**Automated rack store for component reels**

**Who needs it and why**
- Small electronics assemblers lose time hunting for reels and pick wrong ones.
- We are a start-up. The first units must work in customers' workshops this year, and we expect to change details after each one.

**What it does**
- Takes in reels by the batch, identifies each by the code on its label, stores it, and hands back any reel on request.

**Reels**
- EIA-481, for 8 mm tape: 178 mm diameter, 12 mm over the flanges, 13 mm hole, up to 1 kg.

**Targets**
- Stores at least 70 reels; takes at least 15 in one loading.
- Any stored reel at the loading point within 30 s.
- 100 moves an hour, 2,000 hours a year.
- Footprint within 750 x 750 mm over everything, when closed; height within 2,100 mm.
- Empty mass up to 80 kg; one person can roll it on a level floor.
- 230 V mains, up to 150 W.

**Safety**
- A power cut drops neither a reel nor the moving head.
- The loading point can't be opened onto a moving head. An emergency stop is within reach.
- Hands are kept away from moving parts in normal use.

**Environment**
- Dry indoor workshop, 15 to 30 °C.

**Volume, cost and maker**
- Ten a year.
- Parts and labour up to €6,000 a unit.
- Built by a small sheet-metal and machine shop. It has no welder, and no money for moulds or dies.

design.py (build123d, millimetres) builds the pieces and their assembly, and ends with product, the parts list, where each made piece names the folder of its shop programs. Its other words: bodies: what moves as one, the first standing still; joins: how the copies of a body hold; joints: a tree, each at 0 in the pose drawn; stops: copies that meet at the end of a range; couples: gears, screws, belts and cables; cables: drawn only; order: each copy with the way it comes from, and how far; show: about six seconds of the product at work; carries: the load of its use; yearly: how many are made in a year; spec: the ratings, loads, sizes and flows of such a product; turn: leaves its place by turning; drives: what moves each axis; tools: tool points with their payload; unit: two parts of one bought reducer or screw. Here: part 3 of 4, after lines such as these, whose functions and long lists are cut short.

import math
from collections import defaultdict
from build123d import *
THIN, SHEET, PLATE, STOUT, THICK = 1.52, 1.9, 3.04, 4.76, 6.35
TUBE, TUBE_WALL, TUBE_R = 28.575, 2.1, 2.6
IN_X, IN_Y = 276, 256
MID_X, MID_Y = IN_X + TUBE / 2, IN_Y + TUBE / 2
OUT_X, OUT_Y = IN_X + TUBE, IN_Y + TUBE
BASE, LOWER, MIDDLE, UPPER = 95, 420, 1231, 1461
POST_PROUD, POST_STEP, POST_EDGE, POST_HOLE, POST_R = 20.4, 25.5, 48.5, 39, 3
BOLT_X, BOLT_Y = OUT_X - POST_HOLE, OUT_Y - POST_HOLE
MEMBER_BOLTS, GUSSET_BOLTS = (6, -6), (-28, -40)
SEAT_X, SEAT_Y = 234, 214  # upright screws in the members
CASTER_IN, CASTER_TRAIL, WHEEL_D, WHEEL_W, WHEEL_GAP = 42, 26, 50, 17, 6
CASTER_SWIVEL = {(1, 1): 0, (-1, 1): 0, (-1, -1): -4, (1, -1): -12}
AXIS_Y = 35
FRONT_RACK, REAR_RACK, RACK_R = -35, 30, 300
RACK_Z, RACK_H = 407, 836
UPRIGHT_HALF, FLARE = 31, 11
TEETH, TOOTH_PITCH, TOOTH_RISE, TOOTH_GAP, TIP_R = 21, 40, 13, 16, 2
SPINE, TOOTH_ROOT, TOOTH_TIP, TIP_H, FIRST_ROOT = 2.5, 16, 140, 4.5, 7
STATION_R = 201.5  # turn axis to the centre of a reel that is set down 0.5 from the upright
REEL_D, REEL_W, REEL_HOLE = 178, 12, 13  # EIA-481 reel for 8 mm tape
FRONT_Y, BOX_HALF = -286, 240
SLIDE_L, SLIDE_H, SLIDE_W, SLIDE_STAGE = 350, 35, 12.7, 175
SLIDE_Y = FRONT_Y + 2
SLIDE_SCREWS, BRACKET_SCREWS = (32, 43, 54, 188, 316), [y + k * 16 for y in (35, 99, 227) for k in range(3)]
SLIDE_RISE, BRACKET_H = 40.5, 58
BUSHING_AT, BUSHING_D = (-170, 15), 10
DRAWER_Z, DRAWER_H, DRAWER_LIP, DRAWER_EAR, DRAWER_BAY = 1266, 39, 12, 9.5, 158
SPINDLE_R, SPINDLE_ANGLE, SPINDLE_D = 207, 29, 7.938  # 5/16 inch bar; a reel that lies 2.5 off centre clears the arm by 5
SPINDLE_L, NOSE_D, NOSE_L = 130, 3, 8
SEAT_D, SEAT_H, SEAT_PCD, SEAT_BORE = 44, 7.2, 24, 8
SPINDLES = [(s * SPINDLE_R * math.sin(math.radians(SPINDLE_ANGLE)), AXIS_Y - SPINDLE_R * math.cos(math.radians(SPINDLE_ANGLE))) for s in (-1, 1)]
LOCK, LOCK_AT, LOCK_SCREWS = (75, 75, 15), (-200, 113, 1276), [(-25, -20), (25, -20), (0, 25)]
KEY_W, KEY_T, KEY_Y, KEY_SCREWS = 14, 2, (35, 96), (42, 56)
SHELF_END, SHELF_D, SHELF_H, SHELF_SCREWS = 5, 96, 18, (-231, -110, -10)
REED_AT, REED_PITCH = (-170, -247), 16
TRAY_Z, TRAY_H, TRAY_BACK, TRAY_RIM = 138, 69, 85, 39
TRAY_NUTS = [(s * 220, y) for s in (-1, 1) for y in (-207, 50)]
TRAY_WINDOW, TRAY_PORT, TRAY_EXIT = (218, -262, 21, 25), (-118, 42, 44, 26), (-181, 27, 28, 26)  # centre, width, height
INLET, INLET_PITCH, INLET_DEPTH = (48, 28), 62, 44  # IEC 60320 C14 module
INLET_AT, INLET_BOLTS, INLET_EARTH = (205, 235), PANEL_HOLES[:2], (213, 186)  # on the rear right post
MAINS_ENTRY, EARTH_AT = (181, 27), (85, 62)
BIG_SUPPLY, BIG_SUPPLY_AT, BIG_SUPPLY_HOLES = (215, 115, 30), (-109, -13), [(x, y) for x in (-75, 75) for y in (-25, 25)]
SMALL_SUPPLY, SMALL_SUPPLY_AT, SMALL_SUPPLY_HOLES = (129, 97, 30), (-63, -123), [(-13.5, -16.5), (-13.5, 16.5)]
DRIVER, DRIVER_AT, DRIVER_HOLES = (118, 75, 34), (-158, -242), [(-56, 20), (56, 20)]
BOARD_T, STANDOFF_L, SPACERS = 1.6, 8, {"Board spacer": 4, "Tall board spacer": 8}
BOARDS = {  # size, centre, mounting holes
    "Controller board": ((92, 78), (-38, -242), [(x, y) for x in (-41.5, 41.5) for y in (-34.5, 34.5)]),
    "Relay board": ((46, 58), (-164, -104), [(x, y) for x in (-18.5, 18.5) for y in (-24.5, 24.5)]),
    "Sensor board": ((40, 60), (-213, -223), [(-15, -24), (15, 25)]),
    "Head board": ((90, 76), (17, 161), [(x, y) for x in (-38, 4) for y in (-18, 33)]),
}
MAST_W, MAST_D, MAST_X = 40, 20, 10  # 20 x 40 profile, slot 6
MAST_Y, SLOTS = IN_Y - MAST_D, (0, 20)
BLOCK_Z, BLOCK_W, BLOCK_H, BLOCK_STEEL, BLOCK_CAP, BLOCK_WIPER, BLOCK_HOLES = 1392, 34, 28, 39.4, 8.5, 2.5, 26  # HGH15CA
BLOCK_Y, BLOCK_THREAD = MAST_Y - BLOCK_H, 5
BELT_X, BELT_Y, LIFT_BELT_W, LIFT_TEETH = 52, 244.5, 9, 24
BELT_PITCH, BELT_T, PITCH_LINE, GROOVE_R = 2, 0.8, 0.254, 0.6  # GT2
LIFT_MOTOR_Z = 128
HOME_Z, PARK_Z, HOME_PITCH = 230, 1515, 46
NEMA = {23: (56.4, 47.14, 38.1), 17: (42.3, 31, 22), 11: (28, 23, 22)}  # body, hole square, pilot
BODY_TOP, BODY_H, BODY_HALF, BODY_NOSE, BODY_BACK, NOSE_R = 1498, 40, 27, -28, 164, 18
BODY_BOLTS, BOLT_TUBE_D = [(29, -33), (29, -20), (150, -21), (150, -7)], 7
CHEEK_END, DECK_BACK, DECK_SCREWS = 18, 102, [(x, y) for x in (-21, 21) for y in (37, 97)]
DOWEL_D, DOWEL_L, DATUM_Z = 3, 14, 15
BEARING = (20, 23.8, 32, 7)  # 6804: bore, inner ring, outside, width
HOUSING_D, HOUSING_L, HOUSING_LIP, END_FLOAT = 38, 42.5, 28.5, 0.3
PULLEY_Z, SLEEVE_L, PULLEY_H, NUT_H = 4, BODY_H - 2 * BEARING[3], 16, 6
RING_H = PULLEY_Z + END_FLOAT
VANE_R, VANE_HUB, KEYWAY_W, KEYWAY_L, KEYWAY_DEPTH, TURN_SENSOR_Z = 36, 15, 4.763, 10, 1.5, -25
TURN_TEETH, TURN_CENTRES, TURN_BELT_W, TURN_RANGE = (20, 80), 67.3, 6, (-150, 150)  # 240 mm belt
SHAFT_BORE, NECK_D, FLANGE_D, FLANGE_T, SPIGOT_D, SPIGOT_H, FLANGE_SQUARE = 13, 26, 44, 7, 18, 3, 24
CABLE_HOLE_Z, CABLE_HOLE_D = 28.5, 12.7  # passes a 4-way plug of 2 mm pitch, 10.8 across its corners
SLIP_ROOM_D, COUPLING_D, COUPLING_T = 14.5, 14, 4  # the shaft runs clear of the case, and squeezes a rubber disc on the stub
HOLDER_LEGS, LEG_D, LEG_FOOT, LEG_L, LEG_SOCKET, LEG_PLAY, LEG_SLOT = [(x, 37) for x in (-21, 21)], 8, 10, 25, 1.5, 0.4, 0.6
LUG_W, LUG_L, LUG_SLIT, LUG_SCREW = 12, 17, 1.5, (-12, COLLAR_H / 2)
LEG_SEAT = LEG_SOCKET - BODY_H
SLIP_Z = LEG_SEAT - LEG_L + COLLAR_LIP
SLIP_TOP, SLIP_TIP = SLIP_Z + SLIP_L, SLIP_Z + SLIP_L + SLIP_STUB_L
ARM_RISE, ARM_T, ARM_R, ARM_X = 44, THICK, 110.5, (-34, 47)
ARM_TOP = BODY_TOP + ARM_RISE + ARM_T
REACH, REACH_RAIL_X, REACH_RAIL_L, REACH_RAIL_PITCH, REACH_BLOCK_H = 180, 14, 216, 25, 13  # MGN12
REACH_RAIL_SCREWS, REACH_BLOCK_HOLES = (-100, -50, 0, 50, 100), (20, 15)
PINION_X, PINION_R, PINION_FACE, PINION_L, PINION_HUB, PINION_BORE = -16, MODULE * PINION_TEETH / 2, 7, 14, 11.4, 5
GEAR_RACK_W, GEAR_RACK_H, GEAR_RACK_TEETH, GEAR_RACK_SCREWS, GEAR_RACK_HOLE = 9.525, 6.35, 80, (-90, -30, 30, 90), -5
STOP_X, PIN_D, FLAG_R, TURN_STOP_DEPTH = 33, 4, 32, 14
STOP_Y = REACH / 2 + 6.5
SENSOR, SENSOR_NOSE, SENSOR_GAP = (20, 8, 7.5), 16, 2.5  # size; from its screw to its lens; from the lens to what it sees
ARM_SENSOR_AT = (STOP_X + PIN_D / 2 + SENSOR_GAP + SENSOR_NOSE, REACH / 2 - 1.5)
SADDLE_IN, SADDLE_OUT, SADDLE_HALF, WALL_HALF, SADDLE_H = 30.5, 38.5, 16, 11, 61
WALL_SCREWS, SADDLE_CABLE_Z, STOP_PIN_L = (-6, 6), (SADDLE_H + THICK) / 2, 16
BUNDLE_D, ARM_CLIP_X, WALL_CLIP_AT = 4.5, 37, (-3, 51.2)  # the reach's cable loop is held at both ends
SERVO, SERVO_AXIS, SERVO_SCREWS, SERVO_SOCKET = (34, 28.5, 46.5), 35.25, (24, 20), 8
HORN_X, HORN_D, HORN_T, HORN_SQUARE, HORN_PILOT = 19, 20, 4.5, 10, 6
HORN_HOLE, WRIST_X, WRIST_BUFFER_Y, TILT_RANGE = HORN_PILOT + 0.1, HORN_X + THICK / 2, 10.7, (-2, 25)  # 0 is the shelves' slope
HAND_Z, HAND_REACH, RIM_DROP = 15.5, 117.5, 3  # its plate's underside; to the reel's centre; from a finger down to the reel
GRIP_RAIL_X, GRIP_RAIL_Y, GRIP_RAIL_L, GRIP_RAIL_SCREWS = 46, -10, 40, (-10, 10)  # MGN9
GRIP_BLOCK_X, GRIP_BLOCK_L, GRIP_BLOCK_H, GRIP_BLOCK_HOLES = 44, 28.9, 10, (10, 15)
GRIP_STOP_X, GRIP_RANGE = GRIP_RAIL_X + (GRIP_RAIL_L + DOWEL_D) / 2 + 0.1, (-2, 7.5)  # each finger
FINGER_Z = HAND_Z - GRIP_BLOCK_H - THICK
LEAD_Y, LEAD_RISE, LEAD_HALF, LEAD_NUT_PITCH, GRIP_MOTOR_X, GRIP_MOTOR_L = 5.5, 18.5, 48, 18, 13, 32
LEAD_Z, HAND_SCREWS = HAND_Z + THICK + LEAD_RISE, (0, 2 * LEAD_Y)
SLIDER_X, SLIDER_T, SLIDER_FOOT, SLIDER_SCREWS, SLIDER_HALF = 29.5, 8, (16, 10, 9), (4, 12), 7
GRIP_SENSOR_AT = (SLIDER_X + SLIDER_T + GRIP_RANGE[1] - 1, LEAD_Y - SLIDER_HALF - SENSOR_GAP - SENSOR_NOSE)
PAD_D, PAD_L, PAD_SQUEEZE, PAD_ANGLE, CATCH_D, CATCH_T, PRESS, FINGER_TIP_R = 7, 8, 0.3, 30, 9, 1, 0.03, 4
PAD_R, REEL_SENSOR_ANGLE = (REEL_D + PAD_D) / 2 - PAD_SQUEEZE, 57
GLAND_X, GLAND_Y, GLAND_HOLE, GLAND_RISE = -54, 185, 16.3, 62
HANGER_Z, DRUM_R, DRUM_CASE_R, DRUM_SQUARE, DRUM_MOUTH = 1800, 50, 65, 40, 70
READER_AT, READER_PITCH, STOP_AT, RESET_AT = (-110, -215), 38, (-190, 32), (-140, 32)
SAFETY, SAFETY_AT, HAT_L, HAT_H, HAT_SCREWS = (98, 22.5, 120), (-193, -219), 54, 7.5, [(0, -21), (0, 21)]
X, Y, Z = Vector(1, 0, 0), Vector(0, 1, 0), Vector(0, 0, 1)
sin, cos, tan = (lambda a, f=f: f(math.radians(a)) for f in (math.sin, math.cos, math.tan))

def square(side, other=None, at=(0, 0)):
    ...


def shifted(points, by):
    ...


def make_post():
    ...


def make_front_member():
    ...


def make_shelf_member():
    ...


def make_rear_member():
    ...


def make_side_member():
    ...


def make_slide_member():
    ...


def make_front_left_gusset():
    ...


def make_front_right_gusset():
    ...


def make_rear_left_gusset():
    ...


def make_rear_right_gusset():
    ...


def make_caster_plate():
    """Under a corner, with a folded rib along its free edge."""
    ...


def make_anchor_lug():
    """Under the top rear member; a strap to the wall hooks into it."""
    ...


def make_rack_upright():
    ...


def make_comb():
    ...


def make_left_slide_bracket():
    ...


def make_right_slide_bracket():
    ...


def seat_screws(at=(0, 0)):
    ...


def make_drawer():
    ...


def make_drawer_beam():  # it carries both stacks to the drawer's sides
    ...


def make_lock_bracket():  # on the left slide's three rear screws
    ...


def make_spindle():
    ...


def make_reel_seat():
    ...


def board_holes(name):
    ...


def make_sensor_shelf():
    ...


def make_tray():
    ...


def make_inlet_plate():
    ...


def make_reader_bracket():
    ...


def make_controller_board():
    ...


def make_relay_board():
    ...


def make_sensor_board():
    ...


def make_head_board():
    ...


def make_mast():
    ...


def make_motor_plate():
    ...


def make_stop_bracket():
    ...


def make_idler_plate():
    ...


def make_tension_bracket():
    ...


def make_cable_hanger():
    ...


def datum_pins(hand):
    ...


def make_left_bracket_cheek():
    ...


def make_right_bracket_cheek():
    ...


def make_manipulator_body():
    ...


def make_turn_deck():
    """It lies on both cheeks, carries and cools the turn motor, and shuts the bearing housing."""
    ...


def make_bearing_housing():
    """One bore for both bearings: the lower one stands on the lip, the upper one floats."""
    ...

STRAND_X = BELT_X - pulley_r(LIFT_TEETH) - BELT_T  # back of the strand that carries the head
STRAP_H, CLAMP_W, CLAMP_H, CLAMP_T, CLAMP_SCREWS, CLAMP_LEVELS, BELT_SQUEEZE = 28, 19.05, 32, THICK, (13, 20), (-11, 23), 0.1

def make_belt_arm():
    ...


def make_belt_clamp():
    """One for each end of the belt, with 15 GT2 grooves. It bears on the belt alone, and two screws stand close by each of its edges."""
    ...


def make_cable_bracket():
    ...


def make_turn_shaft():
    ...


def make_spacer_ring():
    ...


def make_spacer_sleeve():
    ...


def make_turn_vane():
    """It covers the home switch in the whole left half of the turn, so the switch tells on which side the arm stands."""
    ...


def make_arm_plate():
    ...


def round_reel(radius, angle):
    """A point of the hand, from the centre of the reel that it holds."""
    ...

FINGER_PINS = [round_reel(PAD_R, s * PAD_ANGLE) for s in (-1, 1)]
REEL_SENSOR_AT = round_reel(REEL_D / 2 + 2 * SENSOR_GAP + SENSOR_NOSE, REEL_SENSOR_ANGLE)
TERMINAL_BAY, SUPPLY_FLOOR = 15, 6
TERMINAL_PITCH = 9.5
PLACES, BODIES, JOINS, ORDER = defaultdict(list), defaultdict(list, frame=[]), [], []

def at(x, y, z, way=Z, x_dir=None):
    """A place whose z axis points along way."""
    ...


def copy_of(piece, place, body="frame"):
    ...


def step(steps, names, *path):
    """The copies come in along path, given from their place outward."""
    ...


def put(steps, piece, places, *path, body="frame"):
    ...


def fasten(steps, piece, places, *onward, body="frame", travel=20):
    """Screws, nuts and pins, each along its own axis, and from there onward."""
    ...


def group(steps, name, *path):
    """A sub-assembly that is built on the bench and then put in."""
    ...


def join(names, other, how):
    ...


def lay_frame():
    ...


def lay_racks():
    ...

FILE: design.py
def lay_carriage():
    head, own = Pos(0, AXIS_Y, BODY_TOP), {"body": "carriage"}
    for hand, piece in ((-1, "Left bracket cheek"), (1, "Right bracket cheek")):
        bench = group(ORDER, piece.lower(), Y * -60)
        half, = put(bench, piece, [Pos(0, BLOCK_Y, BLOCK_Z)], Y * -60, **own)
        join(fasten(bench, "Dowel pin", [at(x, BLOCK_Y - PLATE, BLOCK_Z + z, Y) for x, z in datum_pins(hand)], **own), half, "press")
    fasten(ORDER, "Washer screw M4x8", [at(x, BLOCK_Y - PLATE, z, -Y) for x, z in square(BLOCK_HOLES, at=(0, BLOCK_Z))], **own)
    bench = group(ORDER, "turn unit", Z * 80)
    body, = put(bench, "Manipulator body", [head], Z * 30, **own)
    sensor = head * at(0, BODY_NOSE, TURN_SENSOR_Z, -Y, -Z)  # it looks down on the vane
    join(fasten(bench, "Insert M3", [Pos(x, y, BODY_TOP) for x, y in board_holes("Head board")] + [head * Pos(x, y) for x, y in DECK_SCREWS] + [sensor], **own), body, "press")
    join(fasten(bench, "Insert M3", [head * at(x, y, LEG_SEAT, -Z) for x, y in HOLDER_LEGS], **own), body, "press")
    join(put(bench, "Bolt tube", [head * at(-BODY_HALF, y, z, X) for y, z in BODY_BOLTS], X * 60, **own), body, "glue")
    join(put(bench, "Bearing housing", [head], Z * -60, **own), body, "glue")
    lower, upper = (head * Pos(0, 0, -END_FLOAT - z) for z in (BODY_H, BEARING[3]))
    bearing = lambda place: step(bench, [copy_of("Bearing outer ring", place, "carriage"), copy_of("Bearing inner ring", place, "arm")], Z * 50)
    bearing(lower)
    put(bench, "Spacer sleeve", [lower * Pos(0, 0, BEARING[3])], Z * 50, body="arm")
    bearing(upper)
    deck, = put(bench, "Turn deck", [head], Z * 30, **own)
    fasten(bench, "Button screw M3x8", [head * Pos(x, y, PLATE) for x, y in DECK_SCREWS], **own)
    join(fasten(bench, "Turn stop pin", [head * Pos(0, FLAG_R, -TURN_STOP_DEPTH)], **own), deck, "glue")
    motor = head * Pos(0, TURN_CENTRES)
    step(bench, [copy_of("Turn motor", motor, "carriage"), copy_of("Turn motor shaft", motor, "turn rotor")], Z * -70)
    fasten(bench, "Button screw M3x6", [motor * Pos(x, y, PLATE) for x, y in square(NEMA[17][1])], **own)
    put(bench, "Turn motor pulley", [motor * Pos(0, 0, PULLEY_Z)], Z * 30, body="turn rotor")
    fasten(bench, "Set screw M3x5", [motor * at(7, 0, PULLEY_Z + PULLEY_H - 3.5, X)], body="turn rotor")

    def bolt(spots, grip):
        fasten(ORDER, "Screw M4x75", [head * at(grip, y, z, X) for y, z in spots], travel=80, **own)
        fasten(ORDER, "Lock nut M4", [head * at(-grip, y, z, -X) for y, z in spots], **own)

    bolt(BODY_BOLTS[:2], BODY_HALF + PLATE)
    put(ORDER, "Belt arm", [Pos(0, 0, BODY_TOP)], Z * 60, **own)
    put(ORDER, "Cable bracket", [Pos(0, GLAND_Y, BODY_TOP)], X * -40, **own)
    bolt(BODY_BOLTS[2:], BODY_HALF + 2 * PLATE)
    clamps = [at(STRAND_X + BELT_T - BELT_SQUEEZE, BELT_Y, BODY_TOP + z, X) for z in CLAMP_LEVELS]
    put(ORDER, "Belt clamp", clamps, X * 2, Y * -60, **own)
    fasten(ORDER, "Screw M3x10", [clamp * Pos(x, y, CLAMP_T) for clamp in clamps for x, y in square(*CLAMP_SCREWS)], Y * -100, Z * 450, **own)
    fasten(ORDER, "Cable gland", [at(GLAND_X, GLAND_Y, BODY_TOP + GLAND_RISE)], **own)
    fasten(ORDER, "Gland nut", [at(GLAND_X, GLAND_Y, BODY_TOP + GLAND_RISE - PLATE, -Z)], **own)
    lay_sensor(ORDER, "Home sensor", sensor, "carriage")
    lay_board(ORDER, "Head board", BODY_TOP, "carriage", "Tall board spacer", "Screw M3x14")


def lay_sensor(steps, piece, place, body):
    fasten(steps, piece, [place], body=body)
    fasten(steps, "Screw M3x12", [place * Pos(0, 0, SENSOR[2])], body=body)


def lay_board(steps, name, z, body, spacer, screw):
    put(steps, spacer, [Pos(x, y, z) for x, y in board_holes(name)], Z * 20, body=body)
    put(steps, name, [Pos(*BOARDS[name][1], z + SPACERS[spacer])], Z * 30, body=body)
    fasten(steps, screw, [Pos(x, y, z + SPACERS[spacer] + BOARD_T) for x, y in board_holes(name)], body=body)


def lay_arm():
    head, deck, own = Pos(0, AXIS_Y, BODY_TOP), Pos(0, AXIS_Y, ARM_TOP), {"body": "arm"}
    put(ORDER, "Spacer ring", [head * Pos(0, 0, -END_FLOAT)], Z * 30, **own)
    put(ORDER, "Turn pulley", [head * Pos(0, 0, PULLEY_Z)], Z * 30, **own)
    ORDER.append({"put": [copy_of("Turn belt", head * Pos(0, 0, PULLEY_Z + 1.5 + TURN_BELT_W / 2), "carriage")], "in_place": "wound"})
    bench = group(ORDER, "arm", Z * 100)
    put(bench, "Turn shaft", [head], Z * 30, **own)
    join(fasten(bench, "Shaft bushing", [head * at(NECK_D / 2, 0, CABLE_HOLE_Z, X)], **own), "Turn shaft-1", "glue")
    plate, = put(bench, "Arm plate", [head * Pos(0, 0, ARM_RISE)], Z * 30, **own)
    fasten(bench, "Screw M4x12", [head * at(x, y, ARM_RISE - FLANGE_T, -Z) for x, y in square(FLANGE_SQUARE)], **own)
    join(fasten(bench, "Flag pin", [deck * Pos(0, -FLAG_R, -FLAG_L)], travel=45, **own), plate, "glue")
    put(bench, "Reach rail", [deck * Pos(REACH_RAIL_X, 0)], Z * 20, **own)
    fasten(bench, "Screw M3x8", [deck * Pos(REACH_RAIL_X, y, 3.5) for y in REACH_RAIL_SCREWS], **own)
    put(bench, "Reach block", [deck * Pos(REACH_RAIL_X, REACH / 2)], Y * 50, body="saddle")
    put(bench, "Reach rack", [deck * Pos(PINION_X - PINION_R, 0)], Z * 20, **own)
    fasten(bench, "Screw M3x12", [deck * Pos(PINION_X - PINION_R + GEAR_RACK_HOLE, y, GEAR_RACK_H) for y in GEAR_RACK_SCREWS], **own)
    fasten(bench, "Reach buffer", [deck * Pos(STOP_X, s * STOP_Y) for s in (-1, 1)], **own)
    lay_sensor(bench, "Home sensor", deck * at(*ARM_SENSOR_AT, 0, Z, -X), "arm")  # it sees the saddle's stop pin over the last 3 mm
    under = head * Pos(0, 0, -END_FLOAT - BODY_H - RING_H)
    put(ORDER, "Spacer ring", [under], Z * -30, **own)
    put(ORDER, "Turn vane", [under * Pos(0, 0, -THIN)], Z * -30, **own)
    put(ORDER, "Shaft nut", [under * Pos(0, 0, -THIN)], Z * -30, **own)
    fasten(ORDER, "Set screw M3x5", [head * at(BEARING[0] / 2 + 5, 0, PULLEY_Z + PULLEY_H - 3.5, X)], **own)

def lay_slip_ring():
    """The arm's plugs are fed up the shaft one by one; the coupling follows, wetted with alcohol."""
    head, own = Pos(0, AXIS_Y, BODY_TOP), {"body": "carriage"}
    bench, foot, ring = group(ORDER, "slip ring", Z * -50), head * Pos(0, 0, LEG_SEAT - LEG_L), head * Pos(0, 0, SLIP_Z)
    holder, = put(bench, "Slip ring holder", [foot], Z * 30, **own)
    join(fasten(bench, "Insert M3", [foot * at(-LUG_W / 2, *LUG_SCREW, -X)], **own), holder, "press")
    case, rotor = step(bench, [copy_of("Slip ring", ring, "carriage"), copy_of("Slip ring rotor", ring, "arm")], Z * 30)
    fasten(bench, "Screw M3x12", [foot * at(LUG_W / 2, *LUG_SCREW, X)], **own)
    join([case], holder, "clamp")
    coupling = put(bench, "Slip ring coupling", [head * Pos(0, 0, SLIP_TIP - COUPLING_T)], Z * 20, body="arm")
    join(coupling, rotor, "glue")  # cyanoacrylate for rubber
    join(coupling, "Turn shaft-1", "press")
    fasten(ORDER, "Washer screw M3x30", [foot * at(x, y, 0, -Z) for x, y in HOLDER_LEGS], travel=40, **own)


def lay_saddle():
    bench, own = group(ORDER, "saddle", Z * 40), {"body": "saddle"}
    saddle, = put(bench, "Saddle", [SADDLE], Z * 30, **own)
    join(fasten(bench, "Stop pin", [SADDLE * at(STOP_X, 0, THICK, -Z)], **own), saddle, "glue")
    motor, drive = SADDLE * at(PINION_X, 0, THICK, -Z), group(bench, "reach drive", Z * 40)
    pinion = Pos(PINION_X, SADDLE_Y, ARM_TOP + 0.6) * Rot(0, 0, math.degrees(REACH / 2 / PINION_R))
    step(drive, [copy_of("Reach motor", motor, "saddle"), copy_of("Reach motor shaft", motor * Rot(0, 0, -math.degrees(REACH / 2 / PINION_R)), "pinion")], Z * 30)
    put(drive, "Reach pinion", [pinion], Z * -30, body="pinion")
    fasten(drive, "Set screw M3x3", [pinion * at(5, 0, (PINION_FACE + PINION_L) / 2, X)], body="pinion")
    fasten(bench, "Screw M2.5x10", [SADDLE * at(x, y, 0, -Z) for x, y in square(NEMA[11][1], at=(PINION_X, 0))], **own)
    fasten(ORDER, "Washer screw M3x10", [SADDLE * Pos(x, y, THICK) for x, y in square(*REACH_BLOCK_HOLES, at=(REACH_RAIL_X, 0))], **own)
    wall_screws = lambda z: [SADDLE * at(s * (SADDLE_OUT + PLATE), y, z + THICK / 2, X * s) for s in (-1, 1) for y in WALL_SCREWS]
    fasten(ORDER, "Saddle wall", [SADDLE * at(s * SADDLE_OUT, 0, 0, X * s, Y * s) for s in (-1, 1)], **own)
    fasten(ORDER, "Screw M3x10", wall_screws(0), **own)
    lay_gripper(group(ORDER, "gripper", Z * 40))
    fasten(ORDER, "Screw M3x10", wall_screws(SADDLE_H), **own)


def lay_gripper(bench):
    deck, own, hand = SADDLE * Pos(0, 0, SADDLE_H + THICK), {"body": "saddle"}, {"body": "hand"}
    top = HAND * Pos(0, 0, HAND_Z + THICK)
    step(bench, [copy_of("Wrist servo", deck, "saddle"), copy_of("Wrist horn", HAND * Pos(0, 0, -SERVO_AXIS), "hand")], Z * 30)
    for s in (-1, 1):
        put(bench, "Wrist cheek", [HAND * at(s * WRIST_X, 0, 0, X)], X * s * 20, **hand)
        fasten(bench, "Button screw M3x10", [HAND * at(s * (HORN_X + THICK), y, z, X * s) for y, z in square(HORN_SQUARE)], **hand)
    plate, = fasten(bench, "Hand plate", [HAND * Pos(0, 0, HAND_Z)], **hand)
    fasten(bench, "Grip motor bracket", [top * Pos(0, LEAD_Y)], **hand)
    fasten(bench, "Screw M3x14", [top * Pos(s * WRIST_X, y, SHEET * (s > 0)) for s in (-1, 1) for y in HAND_SCREWS], **hand)
    motor = HAND * at(GRIP_MOTOR_X, LEAD_Y, LEAD_Z, X)
    step(bench, [copy_of("Grip motor", motor, "hand"), copy_of("Grip lead screw", motor * Pos(0, 0, -GRIP_MOTOR_X), "grip screw")], X * -90)
    fasten(bench, "Screw M2.5x5", [motor * Pos(x, y, SHEET) for x, y in square(NEMA[11][1])], travel=40, **hand)
    for s, body in ((1, "jaw"), (-1, "left jaw")):
        jaw, rail = {"body": body}, HAND * at(s * GRIP_RAIL_X, GRIP_RAIL_Y, HAND_Z, -Z)
        put(bench, "Grip rail", [rail], X * s * 50, **hand)
        fasten(bench, "Screw M3x8", [rail * Pos(x, 0, 3) for x in GRIP_RAIL_SCREWS], **hand)
        put(bench, "Grip block", [rail * Pos(s * (GRIP_BLOCK_X - GRIP_RAIL_X), 0)], X * s * 45, **jaw)
        join(fasten(bench, "Dowel pin", [top * Pos(s * GRIP_STOP_X, GRIP_RAIL_Y, -DOWEL_L)], **hand), plate, "glue")
        foot, unit = HAND * at(s * SLIDER_X, LEAD_Y, FINGER_Z + THICK, Z, X * s), group(bench, f"{body} slider", X * s * 50)
        nut = HAND * at(s * (SLIDER_X + SLIDER_T), LEAD_Y, LEAD_Z, X * s, Z)
        seats, soles = [nut * Pos(k * LEAD_NUT_PITCH / 2, 0) for k in (-1, 1)], [foot * at(x, 0, 0, -Z) for x in SLIDER_SCREWS]
        slider, = put(unit, "Grip slider", [foot], Z * 20, **jaw)
        join(fasten(unit, "Insert M3", seats + soles, **jaw), slider, "press")
        fasten(unit, "Lead nut", [nut], **jaw)
        fasten(unit, "Screw M3x8", [seat * Pos(0, 0, 3) for seat in seats], **jaw)
        under, unit = HAND * Pos(0, 0, FINGER_Z), group(bench, f"{body} finger", HAND.z_axis.direction * -50)
        finger, = put(unit, "Finger", [under * at(0, 0, THICK * (s < 0), Z * s, X * s)], Z * 20, **jaw)
        for x, y in FINGER_PINS:
            place, tip = under * Pos(s * x, y, -PAD_L), group(unit, f"finger pin {len(PLACES['Finger pin']) + 1}", HAND.z_axis.direction * -20)
            pin, = fasten(tip, "Finger pin", [place], **jaw)
            join(fasten(tip, "Finger pad", [place], **jaw), pin, "glue")
            join([pin], finger, "press")
        fasten(bench, "Washer screw M3x10", [under * at(x, y, 0, -Z) for x, y in square(*GRIP_BLOCK_HOLES, at=(s * GRIP_BLOCK_X, GRIP_RAIL_Y))], **jaw)
        fasten(bench, "Screw M3x12", [sole * Pos(0, 0, THICK) for sole in soles], **jaw)
    lay_sensor(bench, "Home sensor", top * at(*GRIP_SENSOR_AT, 0, Z, Y), "hand")  # it sees the right slider when the fingers are open
    # The reel sensor looks at the edge of the upper flange: it finds the top of a stack, and tells whether a reel is in hand.
    lay_sensor(bench, "Reel sensor", HAND * at(*REEL_SENSOR_AT, FINGER_Z, -Z, (-cos(REEL_SENSOR_ANGLE), -sin(REEL_SENSOR_ANGLE), 0)), "jaw")
    unit = group(bench, "wrist deck", Z * -30)
    base, = put(unit, "Wrist deck", [deck * Pos(0, 0, -THICK)], Z * 30, **own)
    for s in (-1, 1):
        place = deck * Pos(s * WRIST_X, WRIST_BUFFER_Y)
        pin, = fasten(unit, "Stop pin", [place * Pos(0, 0, -THICK)], **own)
        join([pin], base, "press")
        join(fasten(unit, "Wrist buffer", [place], **own), pin, "glue")
    fasten(bench, "Screw M2.5x10", [deck * at(x, y, -THICK, -Z) for x, y in square(*SERVO_SCREWS)], **own)


def lay_slides(z, name):
    """Brackets and slides on the ring at z, for the drawer or the tray."""
    top, wall = z + TUBE / 2, BOX_HALF + SLIDE_W
    for s, hand in ((-1, "left"), (1, "right")):
        put(ORDER, f"{hand.title()} slide bracket", [Pos(s * wall, SLIDE_Y, top)], Z * 5, X * -s * 60, Y * -400)
        fasten(ORDER, "Frame screw", [Pos(s * MID_X, y, top + SHEET) for y in (-SEAT_Y, 0)])
        place = at(s * BOX_HALF, SLIDE_Y, top + SLIDE_RISE, Z * s, X * s)
        _, *moving = step(ORDER, [copy_of("Slide outer", place), copy_of("Slide runner", place, f"{name} runner {hand}"), copy_of("Slide inner", place, name)], Y * -400)
        fasten(ORDER, "Button screw M4x16", [place * at(SLIDE_W - 1.2, y, 0, -X) for y in BRACKET_SCREWS], Z * 60, Y * -400, travel=60)
        ORDER[-1]["aside"] = dict.fromkeys(moving, (0, -SLIDE_L, 0))  # the runner only goes half way, and the key passes through its windows
        shared = BRACKET_SCREWS[-3:] * ((name, hand) == ("drawer", "left"))
        if shared:
            bench, lock = group(ORDER, "drawer lock", X * -16, Z * 60), Pos(LOCK_AT)
            put(bench, "Lock bracket", [Pos(0, 0, LOCK_AT[2])], Z * 30)
            put(bench, "Drawer lock", [lock], Z * -30)
            fasten(bench, "Washer screw M4x12", [lock * Pos(x, y, SHEET) for x, y in LOCK_SCREWS])
        fasten(ORDER, "Lock nut M4", [place * at(SLIDE_W + SHEET * (1 + (y in shared)), y, 0, X) for y in BRACKET_SCREWS], Y * 40)
    return [at(s * (BOX_HALF - THIN), SLIDE_Y + y, top + SLIDE_RISE, X * -s) for s in (-1, 1) for y in SLIDE_SCREWS]


def lay_tray():
    own = {"body": "tray"}
    screws = lay_slides(BASE, "tray")
    bench = group(ORDER, "tray", Y * -400)
    tray, = put(bench, "Tray", [Pos(0, 0, TRAY_Z)], Z * 30, **own)
    join(fasten(bench, "Clinch nut", [Pos(x, y, TRAY_Z + TRAY_H) for x, y in TRAY_NUTS], **own), tray, "press")
    posts = board_holes("Controller board") + board_holes("Relay board")
    join(put(bench, "Standoff", [Pos(x, y, TRAY_Z) for x, y in posts], Z * -20, **own), tray, "press")
    put(bench, "Grommet", [at(TRAY_EXIT[0], TRAY_BACK, TRAY_Z + TRAY_EXIT[1], -Y)], Y * 20, **own)
    join(fasten(bench, "Loom clip", [at(THIN - BOX_HALF, y, 183, X) for y in (-60, 25)], travel=60, **own), tray, "glue")  # strain relief
    fasten(bench, "Cable gland", [at(MAINS_ENTRY[0], TRAY_BACK, TRAY_Z + MAINS_ENTRY[1], Y)], **own)
    fasten(bench, "Gland nut", [at(MAINS_ENTRY[0], TRAY_BACK - THIN, TRAY_Z + MAINS_ENTRY[1], -Y)], **own)
    fasten(ORDER, "Button screw M4x6", screws, Z * 120, Y * -400, travel=60, **own)
    big, small, driver = (Pos(*spot, TRAY_FLOOR) for spot in (BIG_SUPPLY_AT, SMALL_SUPPLY_AT, DRIVER_AT))
    strip = lambda size: Pos(size[0] / 2 - TERMINAL_BAY / 2, 0, SUPPLY_FLOOR)
    unit = lambda *parts: [copy_of(piece, place, "tray") for piece, place in parts]
    step(ORDER, unit(("Motor supply", big), ("Motor supply terminals", big * strip(BIG_SUPPLY)), ("Motor supply cover", big * strip(BIG_SUPPLY)),
                     ("Motor supply core", big * Pos(-TERMINAL_BAY / 2, 0, SUPPLY_FLOOR))), X * 30, Z * 100)
    step(ORDER, unit(("Lift driver", driver), ("Lift driver plug", driver * Pos(*DRIVER_PLUG))), Z * 10, X * 30, Z * 100)
    step(ORDER, unit(("Logic supply", small), ("Logic supply terminals", small * strip(SMALL_SUPPLY)), ("Logic supply core", small * Pos(-TERMINAL_BAY / 2, 0, SUPPLY_FLOOR)),
                     ("Logic supply cover", small * strip(SMALL_SUPPLY)), ("Logic supply transformer", small * Pos(-15, 12, SUPPLY_FLOOR + 8))), Z * 100)
    studs = shifted(DRIVER_HOLES, DRIVER_AT)
    # The tray is pulled out for the screws from below. None may go more than 3 mm into a supply's floor.
    fasten(ORDER, "Washer screw M4x5", [at(x, y, TRAY_Z, -Z) for x, y in shifted(BIG_SUPPLY_HOLES, BIG_SUPPLY_AT)], **own)
    fasten(ORDER, "Washer screw M3x5", [at(x, y, TRAY_Z, -Z) for x, y in shifted(SMALL_SUPPLY_HOLES, SMALL_SUPPLY_AT)], **own)
    fasten(ORDER, "Screw M4x12", [at(x, y, TRAY_Z, -Z) for x, y in studs], travel=14, **own)
    fasten(ORDER, "Earth stud", [at(*EARTH_AT, TRAY_Z, -Z)], **own)
    fasten(ORDER, "Lock nut M4", [Pos(x, y, TRAY_FLOOR + 4) for x, y in studs] + [Pos(*EARTH_AT, TRAY_FLOOR)], X * 40, Z * 60, Y * -400, travel=40, **own)
    for name in ("Controller board", "Relay board"):
        put(ORDER, name, [Pos(*BOARDS[name][1], TRAY_Z + STANDOFF_L)], Z * 80, **own)
    fasten(ORDER, "Screw M3x6", [Pos(x, y, TRAY_Z + STANDOFF_L + BOARD_T) for x, y in posts], Y * -300, travel=100, **own)


def lay_drawer():
    shelf, bracket, own = MIDDLE + TUBE / 2, UPPER + TUBE / 2, {"body": "drawer"}
    screws = lay_slides(MIDDLE, "drawer")
    bench, reed = group(ORDER, "sensor shelf", Z * 4, X * 30, Z * 10, Y * -120), shifted([(-REED_PITCH / 2, 0), (REED_PITCH / 2, 0)], REED_AT)
    put(bench, "Sensor shelf", [Pos(0, 0, shelf)], Z * 30)
    fasten(ORDER, "Button screw M5x12", [Pos(x, -MID_Y, shelf + SHEET) for x in SHELF_SCREWS])
    lay_board(bench, "Sensor board", shelf + SHEET, "frame", "Board spacer", "Screw M3x12")
    put(bench, "Drawer sensor", [Pos(*REED_AT, shelf + SHEET)], Z * 30)
    fasten(bench, "Screw M3x8", [Pos(x, y, shelf + SHEET + 3) for x, y in reed])
    fasten(bench, "Nut M3", [at(x, y, shelf, -Z) for x, y in reed + board_holes("Sensor board")])
    bench, floor = group(ORDER, "drawer", Y * -400), DRAWER_Z + THIN + STOUT
    drawer, = put(bench, "Drawer", [Pos(0, 0, DRAWER_Z)], Z * 30, **own)
    join(put(bench, "Magnet", [Pos(REED_AT[0], REED_AT[1] - 11, DRAWER_Z - 3)], Z * -20, **own), drawer, "glue")
    put(bench, "Lock key", [Pos(LOCK_AT[0], 0, DRAWER_Z + THIN)], Z * 30, **own)
    fasten(bench, "Button screw M4x10", [at(LOCK_AT[0], y, DRAWER_Z, -Z) for y in KEY_SCREWS], **own)
    fasten(bench, "Lock nut M4", [Pos(LOCK_AT[0], y, DRAWER_Z + THIN + KEY_T) for y in KEY_SCREWS], **own)
    put(bench, "Drawer beam", [Pos(0, 0, DRAWER_Z + THIN)], Z * 60, **own)
    for spot in SPINDLES:
        seat, = put(bench, "Reel seat", [Pos(*spot, floor)], Z * 30, **own)
        join(put(bench, "Spindle", [Pos(*spot, floor)], Z * 30, **own), seat, "glue")
        fasten(bench, "Button screw M3x12", [at(x, y, DRAWER_Z, -Z) for x, y in seat_screws(spot)], **own)
        fasten(bench, "Button screw M4x16", [at(*spot, DRAWER_Z, -Z)], **own)
    fasten(ORDER, "Button screw M4x6", screws, **own)
    bench = group(ORDER, "reader", Z * 60)
    put(bench, "Reader bracket", [Pos(0, 0, bracket)], Z * 30)
    put(bench, "Code reader", [Pos(*READER_AT, bracket + SHEET)], Z * 30)
    fasten(bench, "Screw M3x6", [at(READER_AT[0] + s * READER_PITCH / 2, READER_AT[1], bracket, -Z) for s in (-1, 1)])
    for button, (x, z) in (("Stop button", STOP_AT), ("Reset button", RESET_AT)):
        put(bench, button, [at(x, -OUT_Y, bracket + z, -Y)], Y * -50)
        fasten(bench, "Stop button nut", [at(x, SHEET - OUT_Y, bracket + z, Y)], travel=40)
    rail = Pos(*SAFETY_AT, bracket + SHEET)
    hat, = put(bench, "Hat rail", [rail], Z * 30)
    fasten(bench, "Button screw M4x8", [rail * at(x, y, -SHEET, -Z) for x, y in HAT_SCREWS])
    fasten(bench, "Nut M4", [rail * Pos(x, y, 1) for x, y in HAT_SCREWS])
    join(put(bench, "Safety relay", [rail * Pos(0, 0, HAT_H)], Z * 60), hat, "snap")
    fasten(ORDER, "Frame screw", [Pos(x, -MID_Y, bracket + SHEET) for x in SHELF_SCREWS[:2]], Y * -80, travel=90)
    for k, (piece, spot) in enumerate(zip(("Blue reel", "Pale reel"), SPINDLES), 1):
        join(put(ORDER, piece, [Pos(*spot, floor + SEAT_H)], Z * 124, Y * -260, **own), f"Reel seat-{k}", "rests")


def lay_cable_ways():
    wall = THIN - OUT_X - POST_PROUD
    for piece, holder, places in (
            ("Loom clip", "Slide member-1", [at(-IN_X, y, BASE, X) for y in (-40, 40)]),
            ("Cable clip", "Slide member-2", [at(IN_X, y, BASE, -X) for y in (-40, 40)]),
            ("Cable clip", "Side member-3", [at(-MID_X, y, UPPER + TUBE / 2, Z, Y) for y in (-120, 150)]),
            ("Loom clip", "Rear member-1", [at(-105, IN_Y, BASE, -Y)]),
            ("Cable clip", "Mast-1", [at(MAST_X - MAST_W / 2, MAST_Y + MAST_D / 2, 1330, -X, Z)]),
            ("Cable clip", "Rear member-3", [at(-100, MID_Y, MIDDLE + TUBE / 2)]),
            ("Loom clip", "Post-2", [at(wall, POST_WAY[1], z, X, Z) for z in (250, 750, 1150, 1750)]),
            ("Cable clip", "Post-3", [at(wall, -POST_WAY[1], 1380, X, Z)])):
        join(fasten(ORDER, piece, places, travel=8), holder, "glue")
    join(fasten(ORDER, "Cable clip", [at(-BOX_HALF - SLIDE_W, y, SHELF_WAY, X) for y in (-100, 40)], Y * -400, travel=300), "Left slide bracket-2", "glue")
    join(fasten(ORDER, "Loom clip", [at(BODY_HALF + PLATE, AXIS_Y + 44, BODY_TOP - 13, X)], Z * 450, body="carriage", travel=100), "Right bracket cheek-1", "glue")
    join(put(ORDER, "Cable clip", [at(ARM_CLIP_X, AXIS_Y, BODY_TOP + ARM_RISE, -Z)], Z * -2, X * 40, body="arm"), "Arm plate-1", "glue")
    join(fasten(ORDER, "Cable clip", [SADDLE * at(SADDLE_OUT + PLATE, *WALL_CLIP_AT, X, Z)], body="saddle"), "Saddle wall-2", "glue")
    fasten(ORDER, "Saddle grommet", [SADDLE * at(SADDLE_OUT, 0, SADDLE_CABLE_Z, X)], body="saddle")
    fasten(ORDER, "Bushing", [at(-BOX_HALF - SLIDE_W, BUSHING_AT[0], MIDDLE + TUBE / 2 + BUSHING_AT[1], -X)])


def lay_inlet():
    bench, face = group(ORDER, "inlet", X * 70), OUT_X + THIN + SHEET
    inlet = at(face, *INLET_AT, X, Z)
    put(bench, "Inlet plate", [at(face - SHEET, 0, 0, X)], X * 30)
    put(bench, "Mains inlet", [inlet], X * 60)
    fasten(bench, "Screw M3x8", [inlet * Pos(s * INLET_PITCH / 2, 0, 3) for s in (-1, 1)])
    fasten(bench, "Nut M3", [inlet * at(s * INLET_PITCH / 2, 0, -SHEET, -Z) for s in (-1, 1)], travel=50)
    fasten(bench, "Earth stud", [at(face, *INLET_EARTH, X)])
    fasten(bench, "Lock nut M4", [at(face - SHEET, *INLET_EARTH, -X)], travel=50)
    fasten(ORDER, "Frame screw", [at(face, BOLT_Y, z, X) for z in INLET_BOLTS])
    fasten(ORDER, "Frame earth stud", [at(OUT_X + THIN, BOLT_Y, FRAME_EARTH_Z, X)])
    fasten(ORDER, "Lock nut M5", [at(OUT_X, BOLT_Y, z, -X) for z in (*INLET_BOLTS, FRAME_EARTH_Z)], travel=60)


CASTERS = [Pos(a * (OUT_X - CASTER_IN), b * (OUT_Y - CASTER_IN)) * Rot(0, 0, turn) for (a, b), turn in CASTER_SWIVEL.items()]
TRAY_FLOOR = TRAY_Z + THIN
DRIVER_PLUG = (28, DRIVER[1] / 2 + 5.5, 19)
POST_WAY, SHELF_WAY = (-316, 284), 1256  # where cables run in the posts and under the drawer
MOTOR_PLUG = (BELT_X - 26, MAST_Y - THICK - 11, LIFT_MOTOR_Z + NEMA[23][0] / 2)
LIFT_PULLEY_L, FLAG_L = 18.5, 35
SADDLE_Y, SADDLE_Z = AXIS_Y + REACH / 2, ARM_TOP + REACH_BLOCK_H
SADDLE = Pos(0, SADDLE_Y, SADDLE_Z)
WRIST = SADDLE * Pos(0, 0, SADDLE_H + THICK + SERVO_AXIS)
HAND = WRIST * Rot(TOOTH_RISE, 0, 0)
IN_HAND = Pos(0, -HAND_REACH, FINGER_Z - RIM_DROP - REEL_W / 2)  # the middle of a reel
FRAME_EARTH_Z = BASE - GUSSET_BOLTS[1]

for lay in (lay_frame, lay_inlet, lay_racks, lay_carriage, lay_arm, lay_slip_ring, lay_saddle, lay_tray, lay_drawer, lay_cable_ways):
    lay()
put(ORDER, "Carried reel", [HAND * IN_HAND * Pos(0, 0, -REEL_W / 2)], HAND.z_axis.direction * -10, HAND.y_axis.direction * -200, body="reel")
ORDER[-1]["aside"] = {name: (s * GRIP_RANGE[1], 0, 0) for s, body in ((1, "jaw"), (-1, "left jaw")) for name in BODIES[body]}


# ---------------------------------------------------------------- cables


def run(body, points, d):
    """Straight lengths between points, with bends of a little over three diameters."""
    points = [Vector(p) for p in points]
    ways = [(b - a).normalized() for a, b in zip(points, points[1:])]
    marks = [(points[0], ways[0])]
    for corner, a, b in zip(points[1:], ways, ways[1:]):
        leg = 3.2 * d * tan(a.get_angle(b) / 2)
        marks += [(corner - a * leg, a), (corner + b * leg, b)]
    return [[body, tuple(p), tuple(way)] for p, way in marks + [(points[-1], ways[-1])]]


def cable(d, colour, *runs):
    """Each run: a body and its points. The cable hangs free from one run to the next."""
    return {"d": d, "finish": f"{colour} plastic", "through": [mark for r in runs for mark in (r if isinstance(r, list) else run(r[0], r[1:], d))]}


def loom(d, lane, start, onward, *more):
    """From start along the tray's left wall and out of its back, in a service loop under the tray to the left base member, and onward."""
    i, j = lane
    shift = lambda points: [Vector(p) + Vector(i - 1, (i + j) % 3 - 1, j - 0.5) * 6.4 for p in points]
    x, z = TRAY_EXIT[0], TRAY_Z + TRAY_EXIT[1]
    inside = [(-227, -105, 182), (-227, 62, 182)] * (start[-1][1] < 0) + [(x, 62, z), (x, 128, z), (x, 128, 125)]
    return cable(d, SHEATH, ("tray", *start, *shift(inside)), ("frame", *shift([(-240, -85, BASE), (-264, -85, BASE), (-264, 80, BASE)]), *onward), *more)


def on(place, *points):
    return [tuple((place * Pos(point)).position) for point in points]


SHEATH, WHITE, RED, ORANGE, BLUE, BROWN, EARTH = "#141416", "#e8e4da", "#b8302a", "#d9782a", "#274a8c", "#4a2c1c", "#2c4a22"
SCREW_Z, CLAMP_Z, SOCKET_Z, PLUG_Z = TRAY_FLOOR + 18.5, TRAY_Z + 12, BODY_TOP + 11, TRAY_FLOOR + 26  # supply terminals, board terminals, head sockets, driver plug
BIG = {pole: (-6, BIG_SUPPLY_AT[1] + k * TERMINAL_PITCH, SCREW_Z) for pole, k in zip("LNE-+", (4, 3, 2, 0, -2))}
SMALL = {pole: (-3, SMALL_SUPPLY_AT[1] + k * TERMINAL_PITCH, SCREW_Z) for pole, k in zip("LNE-+", (-3, -2, -1, 1, 2))}
STUD = (*EARTH_AT, TRAY_FLOOR + 7)
INLET_BACK, ENTRY = (OUT_X + THIN + SHEET - INLET_DEPTH, *INLET_AT), (MAINS_ENTRY[0], TRAY_BACK, TRAY_Z + MAINS_ENTRY[1])
BUTTON_Z, SAFETY_Z, SAFETY_ENDS = UPPER + TUBE / 2 + STOP_AT[1], UPPER + 93, [SAFETY_AT[0] + s * SAFETY[0] / 2 for s in (-1, 1)]
CASE_LEADS, ROTOR_LEADS, UNDER_HOLDER = BODY_TOP + SLIP_Z, (0, AXIS_Y, BODY_TOP + SLIP_TIP), BODY_TOP + SLIP_Z - 16
aside = lambda point, x=0, y=0, z=0: (point[0] + x, point[1] + y, point[2] + z)

CABLES = [
    # Mains: a sheathed flex from the inlet, in a service loop under the tray and through its gland to the motor supply
    cable(6.5, SHEATH, ("frame", INLET_BACK, aside(INLET_BACK, -24), aside(INLET_BACK, -24, 0, -95), (269, 120, 126), (269, 80, BASE), (269, -85, BASE), (245, -85, BASE)),
          ("tray", aside(ENTRY, 0, 50, -40), aside(ENTRY, 0, 50), aside(ENTRY, 0, -40), (70, 45, ENTRY[2]), aside(BIG["L"], 46), aside(BIG["L"], 24))),
    cable(2.6, EARTH, ("frame", aside(INLET_BACK, 0, 8, -16), aside(INLET_BACK, -10, 8, -16), (INLET_BACK[0] - 10, *INLET_EARTH), (OUT_X - 8, *INLET_EARTH))),
    cable(2.6, EARTH, ("frame", (OUT_X - 6, *INLET_EARTH), (OUT_X - 8, INLET_EARTH[0], FRAME_EARTH_Z), (OUT_X - 8, BOLT_Y, FRAME_EARTH_Z))),
    cable(2.6, BROWN, ("tray", aside(BIG["L"], 24), BIG["L"])),
    cable(2.6, BLUE, ("tray", aside(BIG["L"], 24), aside(BIG["N"], 12), BIG["N"])),
    cable(2.6, EARTH, ("tray", aside(BIG["L"], 24), aside(BIG["L"], 24, 37, -8), aside(STUD, -2))),
    cable(2.6, EARTH, ("tray", aside(STUD, 0, -2), aside(STUD, 0, -30), (34, 32, 147), aside(BIG["E"], 18, 0, -4), aside(BIG["E"], 7), BIG["E"])),
    # Double-insulated cores loop on to the logic supply, from twin ferrules
    cable(3.2, WHITE, ("tray", BIG["N"], aside(BIG["N"], 14), (20, -15, SCREW_Z), (24, -69, SCREW_Z), (22, -115, SCREW_Z), aside(SMALL["N"], 14), SMALL["N"])),
    cable(3.2, SHEATH, ("tray", BIG["L"], aside(BIG["L"], 18), (32, -5, SCREW_Z), (37, -60, SCREW_Z), (33, -120, SCREW_Z), aside(SMALL["L"], 18), SMALL["L"])),
    cable(2, EARTH, ("tray", BIG["E"], aside(BIG["E"], 14), (17, -20, 142), (17, -110, 142), aside(SMALL["E"], 14), SMALL["E"])),
    # 24 V to the relay board and 5 V to the controller
    *[cable(2.6, SHEATH, ("tray", BIG[pole], aside(BIG[pole], 12 + k), (6 + k, 8, 142), (6 + k, 48 + k, 142), (-220 - k, 48 + k, 142), (-220 - k, -90 - k, 146), (-182, -90 - k, CLAMP_Z)))
      for pole, k in (("+", 0), ("-", 3.5))],
    *[cable(2.6, SHEATH, ("tray", SMALL[pole], aside(SMALL[pole], 11 + k), (8 + k, -135, 142), (8 + k, -184 - k, 142), (-13 + k, -188 - k, CLAMP_Z), (-13 + k, -208, CLAMP_Z)))
      for pole, k in (("-", 0), ("+", 3.5))],
    # Relay board to the lift driver (supply, brake contact) and to the controller (head and lock supplies, run signal); controller to the lift driver
    *[cable(2, colour, ("tray", (-171 + k, -128, CLAMP_Z), (-171 + k, -152 + k, 154), (-143 + k, -158 + k, PLUG_Z), (-143 + k, -194, PLUG_Z))) for colour, k in ((RED, 0), (BLUE, 4))],
    cable(2.6, WHITE, ("tray", (-162, -128, CLAMP_Z), (-158, -160, 158), (-214, -159, 156), (-214, -230, 156), (-205, -230, 156))),
    *[cable(2.6, colour, ("tray", (-182, -98 - k, CLAMP_Z), (-192, -98 - k, 154), (-219 + k, -128, 156), (-219 + k, -152 + k, 156), (-184, -152 + k, 154), (-150, -183 + k, 142),
                          (-96 + k, -183 + k, 142), (-96 + k, -258 + k, CLAMP_Z), (-79, -258 + k, CLAMP_Z))) for colour, k in ((ORANGE, 0), (RED, 4))],
    cable(4, SHEATH, ("tray", (2, -226, CLAMP_Z), (22, -226, CLAMP_Z), (22, -274, 178), (-90, -274, 178), (-111, -274, 166))),
    # The lift motor's four leads, looped to its plug in front of the belt
    *[cable(1.3, colour, ("frame", (80, 204 + k, 128), *[(x + k, y, z) for x, y, z in ((94, 210 + k, 128), (91, 225, 155), (70, 229, 192), (50, 230, 222), (33, 229, 243), (42, 229, 256 - k),
                                                                                    (60, 229, 256 - k), (68, 227, 243), (50, 224, 222), (26, 224, 184), (26, 224, 169))]))
      for colour, k in ((BLUE, -2), (SHEATH, -0.7), (RED, 0.7), (WHITE, 2))],
    # Out of the tray: lift motor, brake, lift home switch, safety relay, sensor board, cable reel
    loom(6, (2, 1), [(-125, -194, PLUG_Z), (-125, -173, 178), (-222, -173, 186)], [(-138, 239, 98), (-60, 239, 98), (-60, 172, 125), (-20, 172, 161), (27, 172, 161), (27, 209, 161)]),
    loom(3.5, (2, 0), [(-182, -108, CLAMP_Z), (-198, -108, CLAMP_Z), (-198, -140, 164), (-222, -140, 176)], [(-138, 238, 91), (-66, 238, 91), (-66, 140, 91), (0, 140, 128), (27, 140, 128)]),
    loom(3, (1, 1), [(-68, -208, CLAMP_Z), (-68, -196, CLAMP_Z), (-228, -196, CLAMP_Z)], [(-142, 245, 99), (-50, 245, 99), (-12, 245, 135), (-12, 245, 202)]),
    loom(6, (1, 0), [(-164, -80, CLAMP_Z), (-164, -80, 176), (-185, -112, 182), (-187, -150, 182), (-227, -150, 179)],
         [(-258, 122, 119), (-258, 230, 119), (-308, 278, 125), (-308, 278, 1482), (-MID_X, 240, 1482), (-MID_X, -170, 1482), (-MID_X, SAFETY_AT[1] + 5, SAFETY_Z), (SAFETY_ENDS[0], SAFETY_AT[1] + 5, SAFETY_Z)]),
    loom(5, (0, 0), [(-79, -232, CLAMP_Z), (-98, -232, 154), (-104, -232, 190), (-234, -232, 190)],
         [(-266, 122, 120), (-262, 242, 135), (-310, 290, 135), (-310, 290, SHELF_WAY), (-248, 228, SHELF_WAY), (-248, -125, SHELF_WAY), (-218, -170, SHELF_WAY), (-218, -199, SHELF_WAY)]),
    loom(5.5, (0, 1), [(-35, -208, CLAMP_Z), (-35, -187, CLAMP_Z), (-234, -187, CLAMP_Z)],
         [(-271, 122, 128), (-270, 238, 145), (*POST_WAY, 145), (*POST_WAY, HANGER_Z), (-250, 218, HANGER_Z), (GLAND_X - 2 * DRUM_R, 218, HANGER_Z)]),
    # The reel keeps the head's cable taut, 38 mm from the stored reels
    cable(5.5, SHEATH, ("frame", (GLAND_X, GLAND_Y, HANGER_Z - DRUM_MOUTH + 12), (GLAND_X, GLAND_Y, HANGER_Z - DRUM_MOUTH - 5)),
          ("carriage", (GLAND_X, GLAND_Y, 1590), (GLAND_X, GLAND_Y, 1533), (GLAND_X, 149, 1533), (-5, 149, 1533), (-5, 192, 1533), (-5, 192, SOCKET_Z))),
    # Sensor board to the drawer sensor, to the drawer lock, and to the safety relay; from there to the buttons and the code reader
    *[cable(1.4, SHEATH, ("frame", (-213 + k, -248, SHELF_WAY), (-213 + k, -262 + k, 1253), (REED_AT[0] - 8, -262 + k, 1252))) for k in (0, 5)],
    cable(4.5, SHEATH, ("frame", (-199, -221, SHELF_WAY), (-180, -221, SHELF_WAY), (-180, -180, SHELF_WAY), (-243, -122, SHELF_WAY), (-243, 60, SHELF_WAY), (-246, 75, 1268),
                        (-246, 175, 1268), (-215, 175, 1268), (-215, LOCK_AT[1] + LOCK[1] / 2, 1268))),
    cable(4.5, SHEATH, ("frame", (-227, -223, SHELF_WAY), (-245, -223, SHELF_WAY), (-234, -170, 1260), (-276, -170, 1260), (-276, -248, 1260), (POST_WAY[0], -POST_WAY[1], 1260),
                        (POST_WAY[0], -POST_WAY[1], SAFETY_Z), (-262, SAFETY_AT[1] - 5, SAFETY_Z), (SAFETY_ENDS[0], SAFETY_AT[1] - 5, SAFETY_Z))),
    *[cable(4, SHEATH, ("frame", (SAFETY_ENDS[1], SAFETY_AT[1] - 5, z), (SAFETY_ENDS[1] + 32, SAFETY_AT[1] - 5, z), (SAFETY_ENDS[1] + 32, -IN_Y, z), (x, -IN_Y, z), (x, -IN_Y, BUTTON_Z + 9)))
      for x, z in ((STOP_AT[0], SAFETY_Z + 3), (RESET_AT[0], SAFETY_Z - 3))],
    cable(3, SHEATH, ("frame", (SAFETY_ENDS[1], READER_AT[1], SAFETY_Z), (*READER_AT, SAFETY_Z), (*READER_AT, BUTTON_Z - 4))),
    # Drawer lock to the park switch, over the rear member and up the mast, clear of the carriage's flag
    cable(3, SHEATH, ("frame", (-190, LOCK_AT[1] + LOCK[1] / 2, 1268), (-190, 184, 1268), (-190, 200, 1252), (-190, MID_Y, 1252), (-13.5, MID_Y, 1252), (-13.5, 245, 1252), (-13.5, 245, PARK_Z - 28))),
    # On the carriage: turn motor and home switch
    cable(4, SHEATH, ("carriage", (-9, 128, SOCKET_Z), (-9, 128, 1525), (-39, 128, 1525), (-39, 102, 1444), (-12, 102, 1444), (-12, 102, BODY_TOP - BODY_H))),
    cable(2, SHEATH, ("carriage", (5, 128, SOCKET_Z), (5, 128, 1530), (-48, 122, 1530), (-48, 90, 1492), (-48, 3, 1475), (-4, 3, 1475))),
    # To the slip ring's case, and from its rotor through the hollow shaft to the reach motor, the wrist servo and the grip motor
    cable(BUNDLE_D, SHEATH, ("carriage", (41, 128, SOCKET_Z), (41, 128, 1526), (41, 99, 1526), (41, 99, 1485), (41, 37.5, 1485), (41, 37.5, UNDER_HOLDER), (0, 37.5, UNDER_HOLDER), (0, 37.5, CASE_LEADS))),
    cable(BUNDLE_D, SHEATH, ("arm", ROTOR_LEADS, (-2, 37.5, 1500), (-2, 37.5, 1526.5), (54, 37.5, 1535.5), (54, 37.5, 1550)),
          ("saddle", *on(SADDLE, (48, 0, SADDLE_CABLE_Z), (PINION_X + 14, 0, SADDLE_CABLE_Z)))),
    cable(4, SHEATH, ("saddle", *on(SADDLE, (PINION_X + 14, 0, SADDLE_CABLE_Z + 5), (SERVO_SOCKET, 0, SADDLE_CABLE_Z + 15), (SERVO_SOCKET, 0, SADDLE_H + THICK + 6)))),

    cable(4, SHEATH, ("saddle", *on(SADDLE, (PINION_X + 14, 7, SADDLE_CABLE_Z), (9, 18.5, 52), (0, 18.5, 85))), ("hand", *on(HAND, (0, 22, 16), (0, 22, 34), (0, 19.5, LEAD_Z)))),
    # The same way to the reach home switch, the reel sensor and the grip home switch
    cable(3.5, SHEATH, ("carriage", (46, 136, SOCKET_Z), (46, 136, 1532), (46, 95, 1532), (46, 95, 1485), (46, 32.5, 1485), (46, 32.5, UNDER_HOLDER), (0, 32.5, UNDER_HOLDER), (0, 32.5, CASE_LEADS))),
    cable(3.5, SHEATH, ("arm", ROTOR_LEADS, (-2, 32.5, 1500), (-2, 32.5, 1526.5), (61, 32.5, 1536), (61, 70, ARM_TOP + 4), (ARM_SENSOR_AT[0], 100, ARM_TOP + 4), (ARM_SENSOR_AT[0], 119.5, ARM_TOP + 4))),
    cable(2.5, SHEATH, ("arm", (57, 119.5, ARM_TOP + 4), (66, 100, ARM_TOP + 4), (66, AXIS_Y, ARM_TOP + 4), (66, AXIS_Y, ARM_TOP + 14)), ("saddle", *on(SADDLE, (48, -6, 44), (48, -6, 70))),
          ("jaw", *on(HAND, (66, -18, -12), (*round_reel(REEL_D / 2 + 2 * SENSOR_GAP + SENSOR[0], REEL_SENSOR_ANGLE), FINGER_Z - 4)))),
    *[cable(1.1, colour, ("saddle", *on(SADDLE, (SADDLE_OUT - 1, 2.5 + k, SADDLE_CABLE_Z + 3), (16 + k, 2.5 + k, SADDLE_CABLE_Z + 3), (14 + k, 18, 54), (6 + k, 18, 85))),
            ("hand", *on(HAND, (6 + k, 22.5, 15), (6 + k, 22.5, 24.5), (6 + k, k - 11.5, 24.5), (GRIP_SENSOR_AT[0] - SENSOR[1] / 2, k - 11.5, 24.5))))
      for colour, k in ((BROWN, -1.2), (SHEATH, 0), (BLUE, 1.2))],
]

# The level hand sets its reel on the right stack and takes it off again, as it takes the top reel of any stack: over the spindle's tip, then straight down or up.
# It then tilts to the shelves' slope, carries the reel in above the teeth of the twelfth slot of the front right rack, and sets it down.
# It lets go, tips up to clear the rim, and withdraws along the slope; a reel is fetched the same way back. Among the racks it turns only with its fingers shut.
# Last, the drawer is pulled out only to show its slides: in use it stays locked until the head is parked at the top of the lift.
LEVEL, SLOPING = (WRIST * IN_HAND).position, (HAND * IN_HAND).position
SEAT_Z = DRAWER_Z + THIN + STOUT
OVER_SPINDLE, ON_STACK = (SEAT_Z + z + REEL_W / 2 - LEVEL.Z for z in (SPINDLE_L + 5, SEAT_H + REEL_W))
STACK_REACH, SLOT_REACH = SPINDLE_R + LEVEL.Y - AXIS_Y, STATION_R + SLOPING.Y - AXIS_Y
FIRST_SLOT = RACK_Z + FIRST_ROOT + (RACK_R - STATION_R + TOOTH_TIP * (1 - cos(FLARE)) - TOOTH_ROOT) * tan(TOOTH_RISE) + REEL_W / 2 / cos(TOOTH_RISE) - SLOPING.Z
SLOT_LIFT, SLOT_CLIMB, REEL_LEFT = FIRST_SLOT + 11 * TOOTH_PITCH, SLOT_REACH * tan(TOOTH_RISE), SLOT_REACH / cos(TOOTH_RISE)
SLOT_GRIP, TIP_UP = 4, 4
pulled = lambda stage: dict.fromkeys(("drawer", "drawer runner left", "drawer runner right"), stage)
SHOW = [
    ({"lift": OVER_SPINDLE, "turn": SPINDLE_ANGLE, "tilt": TOOTH_RISE}, 1), ({"reach": STACK_REACH}, 1.2), ({"lift": ON_STACK}, 0.6), ({"grip": GRIP_RANGE[1]}, 0.4),
    ({"grip": 0}, 0.4), ({"lift": OVER_SPINDLE}, 0.6), ({"reach": 0}, 1.2), ({"tilt": 0, "turn": 90 + FRONT_RACK}, 0.4),
    ({"lift": SLOT_LIFT + SLOT_CLIMB + 10}, 1.7), ({"lift": SLOT_LIFT + 2, "reach": SLOT_REACH}, 1.2), ({"lift": SLOT_LIFT}, 0.2), ({"grip": SLOT_GRIP}, 0.3),
    ({"tilt": TIP_UP, "reel.turn": TIP_UP}, 0.3), ({"lift": SLOT_LIFT + SLOT_CLIMB, "reach": 0, "reel.slide": REEL_LEFT}, 1.2), (pulled(SLIDE_STAGE), 0.8), (pulled(0), 0.8),
]


def copies(piece, part):
    return [place * part for place in PLACES[piece]]


if __name__ == "__main__":
    assembly = Compound(children=[
        *copies("Post", make_post()),  # Post
        *copies("Front member", make_front_member()),  # Front member
        *copies("Shelf member", make_shelf_member()),  # Shelf member
        *copies("Rear member", make_rear_member()),  # Rear member
        *copies("Side member", make_side_member()),  # Side member
        *copies("Slide member", make_slide_member()),  # Slide member
        *copies("Front left gusset", make_front_left_gusset()),  # Front left gusset
        *copies("Front right gusset", make_front_right_gusset()),  # Front right gusset
        *copies("Rear left gusset", make_rear_left_gusset()),  # Rear left gusset
        *copies("Rear right gusset", make_rear_right_gusset()),  # Rear right gusset
        *copies("Caster plate", make_caster_plate()),  # Caster plate
        *copies("Anchor lug", make_anchor_lug()),  # Anchor lug
        *copies("Rack upright", make_rack_upright()),  # Rack upright
        *copies("Comb", make_comb()),  # Comb
        *copies("Left slide bracket", make_left_slide_bracket()),  # Left slide bracket
        *copies("Right slide bracket", make_right_slide_bracket()),  # Right slide bracket
        *copies("Drawer", make_drawer()),  # Drawer
        *copies("Drawer beam", make_drawer_beam()),  # Drawer beam
        *copies("Lock bracket", make_lock_bracket()),  # Lock bracket
        *copies("Spindle", make_spindle()),  # Spindle
        *copies("Reel seat", make_reel_seat()),  # Reel seat
        *copies("Sensor shelf", make_sensor_shelf()),  # Sensor shelf
        *copies("Tray", make_tray()),  # Tray
        *copies("Inlet plate", make_inlet_plate()),  # Inlet plate
        *copies("Reader bracket", make_reader_bracket()),  # Reader bracket
        *copies("Controller board", make_controller_board()),  # Controller board
        *copies("Relay board", make_relay_board()),  # Relay board
        *copies("Sensor board", make_sensor_board()),  # Sensor board
        *copies("Head board", make_head_board()),  # Head board
        *copies("Mast", make_mast()),  # Mast
        *copies("Motor plate", make_motor_plate()),  # Motor plate
        *copies("Stop bracket", make_stop_bracket()),  # Stop bracket
        *copies("Idler plate", make_idler_plate()),  # Idler plate
        *copies("Tension bracket", make_tension_bracket()),  # Tension bracket
        *copies("Cable hanger", make_cable_hanger()),  # Cable hanger
        *copies("Left bracket cheek", make_left_bracket_cheek()),  # Left bracket cheek
        *copies("Right bracket cheek", make_right_bracket_cheek()),  # Right bracket cheek
        *copies("Manipulator body", make_manipulator_body()),  # Manipulator body
        *copies("Turn deck", make_turn_deck()),  # Turn deck
        *copies("Bearing housing", make_bearing_housing()),  # Bearing housing
        *copies("Belt arm", make_belt_arm()),  # Belt arm
        *copies("Belt clamp", make_belt_clamp()),  # Belt clamp
        *copies("Cable bracket", make_cable_bracket()),  # Cable bracket
        *copies("Turn shaft", make_turn_shaft()),  # Turn shaft
        *copies("Spacer ring", make_spacer_ring()),  # Spacer ring
        *copies("Spacer sleeve", make_spacer_sleeve()),  # Spacer sleeve
        *copies("Turn vane", make_turn_vane()),  # Turn vane
        *copies("Arm plate", make_arm_plate()),  # Arm plate
